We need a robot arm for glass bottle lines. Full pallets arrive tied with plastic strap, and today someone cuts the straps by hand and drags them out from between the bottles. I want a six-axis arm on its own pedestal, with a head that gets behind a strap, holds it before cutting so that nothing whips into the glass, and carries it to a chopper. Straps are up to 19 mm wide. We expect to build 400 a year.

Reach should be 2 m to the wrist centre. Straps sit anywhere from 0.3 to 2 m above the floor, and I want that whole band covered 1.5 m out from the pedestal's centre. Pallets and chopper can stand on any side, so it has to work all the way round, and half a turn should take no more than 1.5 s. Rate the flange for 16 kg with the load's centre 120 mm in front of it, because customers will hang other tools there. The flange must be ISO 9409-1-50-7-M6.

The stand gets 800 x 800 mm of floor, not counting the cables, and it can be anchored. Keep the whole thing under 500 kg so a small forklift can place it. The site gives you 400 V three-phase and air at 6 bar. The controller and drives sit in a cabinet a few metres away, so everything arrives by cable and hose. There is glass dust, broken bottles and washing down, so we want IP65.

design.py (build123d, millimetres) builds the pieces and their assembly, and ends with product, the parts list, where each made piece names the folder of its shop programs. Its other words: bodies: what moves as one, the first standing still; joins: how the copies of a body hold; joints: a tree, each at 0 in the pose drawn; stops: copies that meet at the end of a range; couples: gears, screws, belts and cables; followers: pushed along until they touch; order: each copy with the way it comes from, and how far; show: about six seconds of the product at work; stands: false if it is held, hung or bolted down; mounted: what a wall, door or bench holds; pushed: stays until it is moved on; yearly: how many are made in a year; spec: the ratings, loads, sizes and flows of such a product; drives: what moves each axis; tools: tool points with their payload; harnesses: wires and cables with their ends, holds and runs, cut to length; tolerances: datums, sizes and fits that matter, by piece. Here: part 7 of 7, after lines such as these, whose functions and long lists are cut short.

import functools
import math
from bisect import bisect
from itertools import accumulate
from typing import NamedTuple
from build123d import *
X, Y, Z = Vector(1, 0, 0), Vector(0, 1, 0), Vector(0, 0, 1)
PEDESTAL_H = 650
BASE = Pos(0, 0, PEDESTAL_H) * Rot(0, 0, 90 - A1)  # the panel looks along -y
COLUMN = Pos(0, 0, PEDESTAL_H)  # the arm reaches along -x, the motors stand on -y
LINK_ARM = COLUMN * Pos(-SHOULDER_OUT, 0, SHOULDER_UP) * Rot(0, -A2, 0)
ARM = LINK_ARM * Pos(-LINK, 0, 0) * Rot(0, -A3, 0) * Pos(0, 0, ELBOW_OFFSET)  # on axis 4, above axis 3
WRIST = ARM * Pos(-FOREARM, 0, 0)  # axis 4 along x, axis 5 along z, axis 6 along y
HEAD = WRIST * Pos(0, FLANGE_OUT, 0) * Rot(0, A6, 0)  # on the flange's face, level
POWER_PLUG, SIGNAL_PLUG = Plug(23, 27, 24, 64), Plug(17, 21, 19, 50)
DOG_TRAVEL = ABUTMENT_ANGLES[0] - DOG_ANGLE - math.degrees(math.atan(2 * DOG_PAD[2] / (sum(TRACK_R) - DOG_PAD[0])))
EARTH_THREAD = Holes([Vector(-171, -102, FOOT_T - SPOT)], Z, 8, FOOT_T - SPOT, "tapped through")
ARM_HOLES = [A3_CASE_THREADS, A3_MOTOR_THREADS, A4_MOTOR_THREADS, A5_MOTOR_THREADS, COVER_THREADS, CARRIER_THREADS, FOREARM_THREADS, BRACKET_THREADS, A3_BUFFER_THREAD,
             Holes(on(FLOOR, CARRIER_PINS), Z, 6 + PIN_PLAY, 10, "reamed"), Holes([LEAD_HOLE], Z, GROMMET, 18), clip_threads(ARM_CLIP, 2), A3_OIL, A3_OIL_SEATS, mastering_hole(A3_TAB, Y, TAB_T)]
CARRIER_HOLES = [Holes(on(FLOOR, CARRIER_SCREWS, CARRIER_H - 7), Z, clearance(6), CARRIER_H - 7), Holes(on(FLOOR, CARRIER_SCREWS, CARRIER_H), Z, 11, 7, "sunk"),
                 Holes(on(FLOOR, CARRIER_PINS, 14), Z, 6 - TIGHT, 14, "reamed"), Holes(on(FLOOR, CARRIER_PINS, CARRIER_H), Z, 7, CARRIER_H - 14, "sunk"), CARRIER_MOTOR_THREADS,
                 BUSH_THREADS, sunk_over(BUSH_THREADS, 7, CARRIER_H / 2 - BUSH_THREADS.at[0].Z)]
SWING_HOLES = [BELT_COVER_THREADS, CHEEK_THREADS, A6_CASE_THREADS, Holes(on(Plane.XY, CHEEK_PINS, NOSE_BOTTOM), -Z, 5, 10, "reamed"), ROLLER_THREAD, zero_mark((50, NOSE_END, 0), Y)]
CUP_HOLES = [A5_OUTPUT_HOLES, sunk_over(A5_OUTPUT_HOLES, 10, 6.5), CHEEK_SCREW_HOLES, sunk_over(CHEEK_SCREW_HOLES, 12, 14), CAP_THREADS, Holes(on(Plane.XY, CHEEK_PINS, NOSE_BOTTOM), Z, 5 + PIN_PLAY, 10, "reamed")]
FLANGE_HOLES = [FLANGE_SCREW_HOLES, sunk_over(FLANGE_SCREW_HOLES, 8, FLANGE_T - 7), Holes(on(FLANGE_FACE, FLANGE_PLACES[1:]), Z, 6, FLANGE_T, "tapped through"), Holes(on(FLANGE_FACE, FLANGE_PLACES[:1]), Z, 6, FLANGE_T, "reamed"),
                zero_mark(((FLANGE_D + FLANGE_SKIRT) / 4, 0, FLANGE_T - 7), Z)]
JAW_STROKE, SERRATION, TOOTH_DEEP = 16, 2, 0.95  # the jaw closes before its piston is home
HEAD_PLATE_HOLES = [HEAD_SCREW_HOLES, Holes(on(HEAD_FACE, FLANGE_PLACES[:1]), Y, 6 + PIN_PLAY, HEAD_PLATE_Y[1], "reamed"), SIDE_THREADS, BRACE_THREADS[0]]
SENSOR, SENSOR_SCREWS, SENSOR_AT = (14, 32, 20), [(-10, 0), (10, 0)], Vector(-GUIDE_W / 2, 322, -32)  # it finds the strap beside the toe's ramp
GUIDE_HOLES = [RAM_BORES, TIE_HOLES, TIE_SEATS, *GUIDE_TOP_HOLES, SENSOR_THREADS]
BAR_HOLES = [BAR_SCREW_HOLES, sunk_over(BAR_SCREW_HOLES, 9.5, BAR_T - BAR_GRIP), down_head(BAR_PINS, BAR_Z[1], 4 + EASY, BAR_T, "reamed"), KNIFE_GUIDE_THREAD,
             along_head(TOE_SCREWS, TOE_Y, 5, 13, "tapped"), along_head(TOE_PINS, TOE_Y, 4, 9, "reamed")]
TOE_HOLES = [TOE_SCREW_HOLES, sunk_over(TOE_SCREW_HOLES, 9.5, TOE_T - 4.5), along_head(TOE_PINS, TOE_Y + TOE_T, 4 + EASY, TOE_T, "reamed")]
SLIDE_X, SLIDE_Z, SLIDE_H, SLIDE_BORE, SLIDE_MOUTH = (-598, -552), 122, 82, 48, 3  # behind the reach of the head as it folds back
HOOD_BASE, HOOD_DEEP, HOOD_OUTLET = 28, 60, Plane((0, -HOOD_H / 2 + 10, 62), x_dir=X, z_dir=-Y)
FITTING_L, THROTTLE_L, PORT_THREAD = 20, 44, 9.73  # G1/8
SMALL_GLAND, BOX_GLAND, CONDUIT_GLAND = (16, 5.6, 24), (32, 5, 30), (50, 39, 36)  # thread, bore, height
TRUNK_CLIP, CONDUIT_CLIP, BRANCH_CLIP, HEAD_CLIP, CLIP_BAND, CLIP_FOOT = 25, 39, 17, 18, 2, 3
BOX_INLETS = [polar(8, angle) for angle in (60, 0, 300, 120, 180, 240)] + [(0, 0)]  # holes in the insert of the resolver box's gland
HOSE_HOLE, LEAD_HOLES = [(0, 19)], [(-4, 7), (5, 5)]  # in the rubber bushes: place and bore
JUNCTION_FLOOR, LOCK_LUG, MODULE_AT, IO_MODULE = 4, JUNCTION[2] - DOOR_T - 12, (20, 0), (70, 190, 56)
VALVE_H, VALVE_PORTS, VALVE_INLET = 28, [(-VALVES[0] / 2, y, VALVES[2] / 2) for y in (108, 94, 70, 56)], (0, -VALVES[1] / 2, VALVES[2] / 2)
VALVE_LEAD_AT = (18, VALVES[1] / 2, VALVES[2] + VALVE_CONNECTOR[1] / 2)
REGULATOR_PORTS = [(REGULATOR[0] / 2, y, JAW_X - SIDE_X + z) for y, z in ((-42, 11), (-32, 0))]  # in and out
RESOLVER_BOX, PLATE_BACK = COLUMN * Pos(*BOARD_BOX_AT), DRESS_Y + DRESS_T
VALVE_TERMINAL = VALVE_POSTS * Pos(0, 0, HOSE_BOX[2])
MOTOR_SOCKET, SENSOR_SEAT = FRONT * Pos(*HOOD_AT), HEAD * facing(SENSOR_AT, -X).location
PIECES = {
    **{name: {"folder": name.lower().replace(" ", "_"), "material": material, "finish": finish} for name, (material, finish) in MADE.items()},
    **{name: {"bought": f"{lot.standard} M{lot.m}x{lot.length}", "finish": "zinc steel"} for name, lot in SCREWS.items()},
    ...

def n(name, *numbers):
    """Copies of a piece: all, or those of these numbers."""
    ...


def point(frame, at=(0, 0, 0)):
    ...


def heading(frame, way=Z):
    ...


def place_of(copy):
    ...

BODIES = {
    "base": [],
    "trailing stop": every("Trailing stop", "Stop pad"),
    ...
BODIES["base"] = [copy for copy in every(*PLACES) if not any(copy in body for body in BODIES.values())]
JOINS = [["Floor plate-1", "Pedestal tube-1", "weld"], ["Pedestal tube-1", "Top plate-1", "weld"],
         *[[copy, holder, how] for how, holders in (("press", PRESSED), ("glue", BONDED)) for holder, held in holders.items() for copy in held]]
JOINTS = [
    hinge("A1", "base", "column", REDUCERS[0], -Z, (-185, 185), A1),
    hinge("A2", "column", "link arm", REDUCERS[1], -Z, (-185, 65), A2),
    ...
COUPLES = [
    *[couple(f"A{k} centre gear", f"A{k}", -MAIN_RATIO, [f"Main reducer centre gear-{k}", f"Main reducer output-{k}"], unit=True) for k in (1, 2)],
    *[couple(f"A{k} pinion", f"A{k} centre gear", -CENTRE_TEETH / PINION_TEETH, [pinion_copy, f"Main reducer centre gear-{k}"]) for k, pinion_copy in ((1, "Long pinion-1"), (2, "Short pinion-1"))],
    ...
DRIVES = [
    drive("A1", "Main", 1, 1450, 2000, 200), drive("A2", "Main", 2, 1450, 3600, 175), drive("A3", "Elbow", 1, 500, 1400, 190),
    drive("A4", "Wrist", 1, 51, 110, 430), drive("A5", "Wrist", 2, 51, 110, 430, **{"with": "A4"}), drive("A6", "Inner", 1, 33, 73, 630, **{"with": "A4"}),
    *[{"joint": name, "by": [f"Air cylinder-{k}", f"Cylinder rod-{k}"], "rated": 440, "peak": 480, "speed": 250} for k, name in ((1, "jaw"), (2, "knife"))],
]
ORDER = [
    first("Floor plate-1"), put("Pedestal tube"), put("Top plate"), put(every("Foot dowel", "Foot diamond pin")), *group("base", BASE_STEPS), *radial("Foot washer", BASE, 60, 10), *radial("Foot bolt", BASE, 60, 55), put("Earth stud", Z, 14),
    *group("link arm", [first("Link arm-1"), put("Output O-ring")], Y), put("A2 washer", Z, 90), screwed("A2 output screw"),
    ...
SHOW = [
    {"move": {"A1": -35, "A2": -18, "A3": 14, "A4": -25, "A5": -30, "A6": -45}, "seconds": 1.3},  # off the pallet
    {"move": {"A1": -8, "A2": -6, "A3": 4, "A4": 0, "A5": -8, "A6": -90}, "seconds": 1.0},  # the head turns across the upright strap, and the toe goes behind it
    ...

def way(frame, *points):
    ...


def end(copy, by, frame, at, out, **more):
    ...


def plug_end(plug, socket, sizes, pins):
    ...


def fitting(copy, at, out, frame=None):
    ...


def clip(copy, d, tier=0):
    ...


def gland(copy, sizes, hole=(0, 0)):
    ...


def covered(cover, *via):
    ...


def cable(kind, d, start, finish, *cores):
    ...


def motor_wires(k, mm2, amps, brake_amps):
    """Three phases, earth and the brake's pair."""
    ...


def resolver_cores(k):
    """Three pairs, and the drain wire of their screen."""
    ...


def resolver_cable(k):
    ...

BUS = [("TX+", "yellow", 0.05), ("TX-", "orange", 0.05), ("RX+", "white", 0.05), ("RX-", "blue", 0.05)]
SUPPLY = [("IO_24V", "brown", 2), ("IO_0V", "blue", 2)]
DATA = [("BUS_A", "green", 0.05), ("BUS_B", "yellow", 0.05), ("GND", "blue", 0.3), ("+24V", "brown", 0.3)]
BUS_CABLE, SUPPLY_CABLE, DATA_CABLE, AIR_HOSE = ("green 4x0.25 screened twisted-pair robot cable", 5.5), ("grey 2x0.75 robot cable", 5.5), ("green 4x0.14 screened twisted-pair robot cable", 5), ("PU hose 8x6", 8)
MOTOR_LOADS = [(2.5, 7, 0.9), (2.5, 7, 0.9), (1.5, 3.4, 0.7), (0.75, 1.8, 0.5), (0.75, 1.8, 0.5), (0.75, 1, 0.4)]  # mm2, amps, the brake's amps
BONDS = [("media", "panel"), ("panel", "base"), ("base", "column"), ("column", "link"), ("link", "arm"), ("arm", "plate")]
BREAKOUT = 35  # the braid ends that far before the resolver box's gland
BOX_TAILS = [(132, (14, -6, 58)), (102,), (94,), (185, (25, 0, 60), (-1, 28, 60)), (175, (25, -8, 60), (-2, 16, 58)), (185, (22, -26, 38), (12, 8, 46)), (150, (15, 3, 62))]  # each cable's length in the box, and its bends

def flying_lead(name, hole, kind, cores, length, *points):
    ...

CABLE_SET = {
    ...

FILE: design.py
    "runs": [
        covered("sleeve", "motors", 200, "base"), *[[name, length, "base"] for name, length in (("bus", 215), ("supply", 195), ("air", 175))], ["data", 255, *way(BASE, (22, -195, 150), (8, -172, 122)), "base"],
        covered("sleeve", "base", 1050, *way(BASE, (-70, -20, 60), (-115, 60, 40), (-30, 125, 35), (60, 90, 45), (25, 15, 95), (0, 0, 160), (0, 0, 300)), *way(COLUMN, (0, 25, 350)), "column"),
        covered("braid", "column", 250, *way(COLUMN, (32, 138, 352), (68, 108, 346), (46, 66, 352), (20, 40, 362)), "box"),
        *[["box", round(math.hypot(BOX_GLAND[2] / 2 + BREAKOUT, *at), 1), f"inlet{k}", length, *way(RESOLVER_BOX, *bends), f"board{k}"] for k, (at, (length, *bends)) in enumerate(zip(BOX_INLETS, BOX_TAILS), 1)],
        covered("sleeve", "column", 400, *way(COLUMN, (35, 135, 358), (80, 100, 338), (88, 25, 328), (101, -21, 328), (135, -75, 326)), "disc"),
        covered("sleeve", "disc", 215, *way(COLUMN, (62, -165, 360), (62, -150, 430)), "power1"), ["disc", 300, *way(COLUMN, (45, -165, 350), (27, -140, 440)), "resolver1"],
        covered("sleeve", "disc", 180, *way(COLUMN, (45, -160, 328), (2, -140, 355)), "power2"), ["disc", 175, *way(COLUMN, (45, -175, 326), (0, -185, 342)), "resolver2"],
        covered("conduit 29", "column", 615, *way(COLUMN, (0, 250, 365), (-40, 350, 400), (-125, 350, 485)), "shoulder"),
        covered("sleeve", "shoulder", 1078, *way(LINK_ARM, (-70, 160, 10), (-300, 156, 40), (-650, 156, 45), (-910, 160, 12)), "elbow"),
        covered("conduit 29", "elbow", 800, *way(ARM, (-30, 350, -140), (-140, 440, -95), (-280, 390, -55), (-290, 220, -55)), "arm"),
        *[["arm", length, name] for name, length in (("arm bus", 130), ("arm supply", 140), ("arm air", 150))],
        covered("braid", "arm", 215, *way(ARM, (-250, 0, -92), (-180, -20, -80)), "wrist motors"),
        covered("sleeve", "wrist motors", 215, *way(ARM, (-72, -12, -95), (-78, 0, -150), (-80, -10, -200)), "power3"), ["wrist motors", 175, *way(ARM, (-68, -18, -90), (-68, -15, -145)), "resolver3"],
        *[covered("sleeve", "wrist motors", 258, *way(ARM, (-50, y / 2 - 12, -86), (30, y, -80)), name) for name, y in (("power4", -45), ("power5", -8))],
        *[["wrist motors", 260, *way(ARM, (-50, y / 2 - 12, -86), (30, y, -80)), name] for name, y in (("resolver4", -62), ("resolver5", -26))],
        covered("sleeve", "arm", 190, *way(ARM, (-255, 0, -82), (-200, -36, -80)), "power6"), ["arm", 215, *way(ARM, (-250, 5, -84), (-200, -50, -84)), "resolver6"],
        ["base", 105, *way(BASE, (-20, -150, 88)), "base earth"], ["base", 210, *way(BASE, (-5, -190, 70)), "panel earth"], ["base", 185, *way(BASE, (-25, -190, 70)), "media earth"],
        ["column", 90, "column earth"], ["shoulder", 120, "link earth"],
        ["arm", 190, *way(ARM, (-245, 10, -85), (-180, 12, -72)), "arm earth"], ["arm", 190, "plate earth"],
    ],
    "wires": [wire for k, load in enumerate(MOTOR_LOADS, 1) for wire in motor_wires(k, *load)] + [["PE", f"{a} earth.1", f"{b} earth.1", "2.5 mm2 flex green-yellow"] for a, b in BONDS],
    "cables": [*[resolver_cable(k) for k in range(1, 7)], cable(*DATA_CABLE, "data", "board7", *DATA), cable(*BUS_CABLE, "bus", "arm bus", *BUS), cable(*SUPPLY_CABLE, "supply", "arm supply", *SUPPLY), cable(*AIR_HOSE, "air", "arm air")],
}


def module_end(by, z):
    return end("Fieldbus module-1", by, place_of("Fieldbus module-1"), (-IO_MODULE[0] / 2, z, 36), -X, row=heading(ARM, Z), fitted_in_place=True, keyed="by its coding")


def box_lead(name, k, z, kind, cores, outside, inside, *points):
    """From the connector plate through a gland to the fieldbus module."""
    return {"name": name, "after": "Panel plug-4", "ends": {"plug": plug_end(f"Panel plug-{k + 3}", f"Panel socket-{k}", SIGNAL_PLUG, len(cores)), "module": module_end(f"M12 {len(cores)}", z)},
            "holds": {"gland": gland(f"Cable gland-{k}", SMALL_GLAND)}, "runs": [["plug", outside, *way(ARM, *points), "gland", inside, "module"]], "cables": [cable(*kind, "plug", "module", *cores)]}


def field_cable(name, start, kind, cores, length, *points):
    """It hangs from the base to the floor, and goes on to the cabinet."""
    *bends, last = points
    return {"name": name, "ends": {"robot": start, "cabinet": {"by": "open", "at": point(BASE, last), "out": heading(BASE)}},
            "runs": [["robot", length, *way(BASE, *bends), "cabinet"]], "cables": [{**cable(*kind, "robot", "cabinet", *cores), **({} if cores else {"amps": 7})}]}


VALVE_CORES = [(net, colour, 0.05) for net, colour in (("JAW_SHUT", "white"), ("JAW_OPEN", "brown"), ("KNIFE_OUT", "green"), ("KNIFE_BACK", "yellow"))] + [("IO_0V", "blue", 0.2)]
VALVE_LEAD = {"name": "Valve lead", "after": "Panel plug-4", "holds": {"gland": gland("Cable gland-3", SMALL_GLAND)},
              "ends": {"valves": end("Valve connector-1", "lead", VALVE_TERMINAL, VALVE_LEAD_AT, Y, row=heading(ARM, X), pitch=1.3), "module": module_end("M12 5", 45)},
              "runs": [["valves", 295, *way(ARM, (-232, -176, 358), (-168, -170, 408), (-104, -166, 404)), "gland", 140, "module"]], "cables": [cable("5x0.25 cable", 5, "valves", "module", *VALVE_CORES)]}

AIR_SUPPLY = {"name": "Air supply", "after": "Panel plug-4", "ends": {"plate": fitting("Air fitting-2", (0, 0, 23), Z), "valves": fitting("Valve manifold-1", VALVE_INLET, -Y)},
              "runs": [["plate", 235, *way(ARM, (-318, -140, -120), (-318, -160, -60), (-282, -160, -10)), "valves"]], "cables": [cable(*AIR_HOSE, "plate", "valves")]}
# A conduit leads the tubes once round the back of the carrier plate. From its last clamp they go on in a spiral wrap, which bends as tightly as the wrist asks.
# That lies in a U over the arm: as the wrist turns, it is drawn from there through the slide block, and it springs back
HEAD_PORTS = {"regulator": fitting("Pressure regulator-1", REGULATOR_PORTS[0], X), "jaw": fitting("Push-in fitting-2", (0, 0, FITTING_L), Z),
              **{f"knife{k}": fitting(f"Flow control-{k}", (0, 0, THROTTLE_L), Z) for k in (1, 2)}}
TOOL_DRESS = {
    "name": "Tool dress", "after": "Hood screw-1",
    "ends": {**{f"port{k}": fitting("Valve manifold-1", at, -X) for k, at in enumerate(VALVE_PORTS, 1)}, **HEAD_PORTS,
             "module": module_end("M8 3", 80), "sensor": end("Strap sensor-1", "lead", SENSOR_SEAT, (-SENSOR[1] / 2, 0, SENSOR[0] / 2), -X, row=heading(SENSOR_SEAT, Y), pitch=1.3)},
    "holds": {"gland": gland("Cable gland-4", SMALL_GLAND), "valves": clip("Twin clip-1", BRANCH_CLIP), "coil": clip("Twin clip-2", BRANCH_CLIP),
              "coil foot": clip("Twin clip-1", BRANCH_CLIP, 1), "coil top": clip("Twin clip-2", BRANCH_CLIP, 1),
              "inlet": {"by": "Grommet-1", "at": point(place_of("Grommet-1")), "along": heading(place_of("Grommet-1"))},
              **{name: clip(f"Conduit clip-{k}", CONDUIT_CLIP) for k, name in enumerate(("plate", "box low", "box top", "loop"), 2)}, "head": clip("Head clip-1", HEAD_CLIP), "guard": clip("Branch clip-3", BRANCH_CLIP)},
    "runs": [
        ["module", 135, "gland", 272, *way(ARM, (-300, -128, 308), (-380, -118, 276)), "valves"], *[[f"port{k}", length, "valves"] for k, length in enumerate((154, 154, 158, 166), 1)],
        covered("ties", "valves", 455, *way(ARM, (-530, -122, 330), (-520, -122, 425), (-420, -122, 450)), "coil", 150, *way(ARM, (-378, -140, 295)), "coil foot", 470, *way(ARM, (-534, -140, 330), (-525, -140, 430), (-420, -140, 455)), "coil top",
                285, *way(ARM, (-385, -165, 275), (-470, -150, 215)), "inlet"),
        covered("spiral", "inlet", 250, *way(ARM, (-470, -126, 100), (-415, -106, 86), (-355, -84, 105)), "plate"),
        covered("conduit 29", "plate", 280, "box low", 415, *way(ARM, (95, -82, 125), (128, -82, 200), (95, -82, 275)), "box top", 765, *way(ARM, (-400, -82, 350), (-484, -82, 322), (-512, -82, 255), (-484, -82, 186)), "loop"),
        covered("spiral", "loop", 1450, *way(ARM, (-250, -68, 165), (-80, -45, 175), (-10, 15, 170), (-80, 70, 155), (-300, 48, 130), (-480, 5, SLIDE_Z), (SLIDE_X[1], 0, SLIDE_Z), (SLIDE_X[0], 0, SLIDE_Z), (-680, 2, 130)),
                *way(WRIST, (100, 25, 135), (40, 75, 115), (-25, 130, 65)), "head"),
        covered("ties", "head", 545, *way(HEAD, (-66, 150, 4), (-80, 238, 6), (-79, 283, 4), (-74, 329, 50), (-66, 283, 96), (-58, 237, 50)), "guard"),
        ["guard", 195, *way(HEAD, (-54, 205, -82), (-30, 165, -104), (-8, 130, -104)), "regulator"], ["guard", 155, *way(HEAD, (-48, 220, -85), (-26, 194, -100)), "jaw"],
        ["guard", 220, *way(HEAD, (-46, 210, -90), (-10, 160, -122), (10, 128, -116)), "knife1"], ["guard", 185, *way(HEAD, (-40, 222, -95), (-4, 196, -120)), "knife2"],
        ["guard", 135, *way(HEAD, (-60, 240, -66), (-58, 272, -58), (-44, 288, -36)), "sensor"],
    ],
    "cables": [*[cable(f"{colour} PU hose 6x4", 6, f"port{k}", name) for k, (name, colour) in enumerate(zip(HEAD_PORTS, ("red", "blue") * 2), 1)],
               cable("3x0.14 robot cable", 4.8, "module", "sensor", ("IO_24V", "brown", 0.05), ("STRAP", "black", 0.02), ("IO_0V", "blue", 0.05))],
}
JAW_TUBE = {"name": "Jaw tube", "after": "Hood screw-1", "ends": {"regulator": fitting("Pressure regulator-1", REGULATOR_PORTS[1], X), "jaw": fitting("Push-in fitting-1", (0, 0, FITTING_L), Z)},
            "runs": [["regulator", 50, "jaw"]], "cables": [cable("red PU hose 6x4", 6, "regulator", "jaw")]}
FLOOR_Z = 30 - PEDESTAL_H
HARNESSES = [
    CABLE_SET, VALVE_LEAD, AIR_SUPPLY, TOOL_DRESS, JAW_TUBE,
    flying_lead("power", LEAD_HOLES[0], "6x0.75 cable 600 V", [(net, wire.split()[-1], amps) for net, _, _, wire, amps in motor_wires(6, *MOTOR_LOADS[5])], 125, (-8, -20, -76), (-26, -40, -72)),
    flying_lead("resolver", LEAD_HOLES[1], "6x0.14 screened twisted-pair cable", resolver_cores(6), 145, (4, -36, -76), (-20, -62, -70)),
    box_lead("Bus lead", 1, -25, BUS_CABLE, BUS, 230, 180, (-255, -185, -85), (-180, -170, -45)),
    box_lead("Supply lead", 2, -70, SUPPLY_CABLE, SUPPLY, 290, 125, (-250, -200, -120), (-160, -185, -55)),
    field_cable("Bus cable", plug_end("Panel plug-1", "Flange socket-1", SIGNAL_PLUG, 4), BUS_CABLE, BUS, 880, (-85, -370, 90), (-170, -370, -200), (-300, -350, FLOOR_Z)),
    field_cable("Supply cable", plug_end("Panel plug-2", "Flange socket-2", SIGNAL_PLUG, 2), SUPPLY_CABLE, SUPPLY, 795, (-65, -355, 50), (-50, -385, -200), (-30, -420, FLOOR_Z)),
    field_cable("Data cable", plug_end("Panel plug-3", "Flange socket-3", SIGNAL_PLUG, 4), DATA_CABLE, DATA, 905, (35, -375, 130), (60, -400, -200), (90, -430, FLOOR_Z)),
    field_cable("Motor cable", end("Motor socket-1", "heavy-duty 40", MOTOR_SOCKET * HOOD_OUTLET.location, (0, 0, 32), Z, drawn="Motor cable hood-1", amps=16), ("motor cable, screened", 23), [], 715, (85, -320, -200), (115, -370, FLOOR_Z)),
    {"name": "Earth lead", "ends": {"base": end("Base-1", "ring M8", BASE, EARTH_THREAD.at[0], (-0.25, -0.95, 0.15), row=heading(BASE)), "cabinet": {"by": "open", "at": point(BASE, (-215, -320, FLOOR_Z)), "out": heading(BASE)}},
     "runs": [["base", 745, *way(BASE, (-190, -200, 15), (-192, -245, -200)), "cabinet"]], "wires": [["PE", "base.1", "cabinet.1", "16 mm2 green-yellow"]]},
]

PIN_HOLES = {"Tool flange": FLANGE_HOLES, "Head plate": HEAD_PLATE_HOLES, "Arm housing": ARM_HOLES, "Drive carrier": CARRIER_HOLES, "Swing housing": SWING_HOLES, "Drive cheek": CUP_HOLES,
             "Guide block": GUIDE_HOLES, "Nose bar": BAR_HOLES, "Strap foot": TOE_HOLES}
PIN_BANDS = {"Arm housing": {"position": 0.04}, "Strap foot": {"size": "H9"}}  # a deep reach; hardened after reaming
TOLERANCES = {name: {"general": "ISO 2768-mK", "features": [{"at": list(at - h.out * 3), "d": h.d, "size": "H7", "position": 0.02, **PIN_BANDS.get(name, {})} for h in patterns if h.kind == "reamed" for at in h.at]}
              for name, patterns in PIN_HOLES.items()}

product = {
    "name": "Pallet debanding robot arm",
    "yearly": 400,
    "pieces": PIECES,
    "bodies": BODIES,
    "joins": JOINS,
    "joints": JOINTS,
    "stops": [{"joint": "jaw", "at": JAW_STROKE, "between": ["Clamp jaw-1", "Strap foot-1"]},  # the knife's stroke ends in its cylinder
              *[{"joint": "trailing stop", "at": side * DOG_TRAVEL, "between": [pad, "Base-1"]} for side, pad in zip((-1, 1), n("Stop pad"))]],
    "followers": [{"joint": "trailing stop", "between": ["Trailing stop-1", "Rotating column-1"], "pushed": True}],
    "couples": COUPLES,
    "drives": DRIVES,
    "tools": [{"on": "Tool flange-1", "at": point(HEAD), "payload_kg": 16}],  # the arm's rating; the strap head takes 7 kg of it
    "harnesses": HARNESSES,
    "tolerances": TOLERANCES,
    "order": ORDER,
    "show": SHOW,
    "stands": False,
    "mounted": ["Floor plate-1"],
    "spec": {"grams": 416000, "volts": 400, "ip": 65, "mates": [["Tool flange-1", "PCD 50"]]},
}
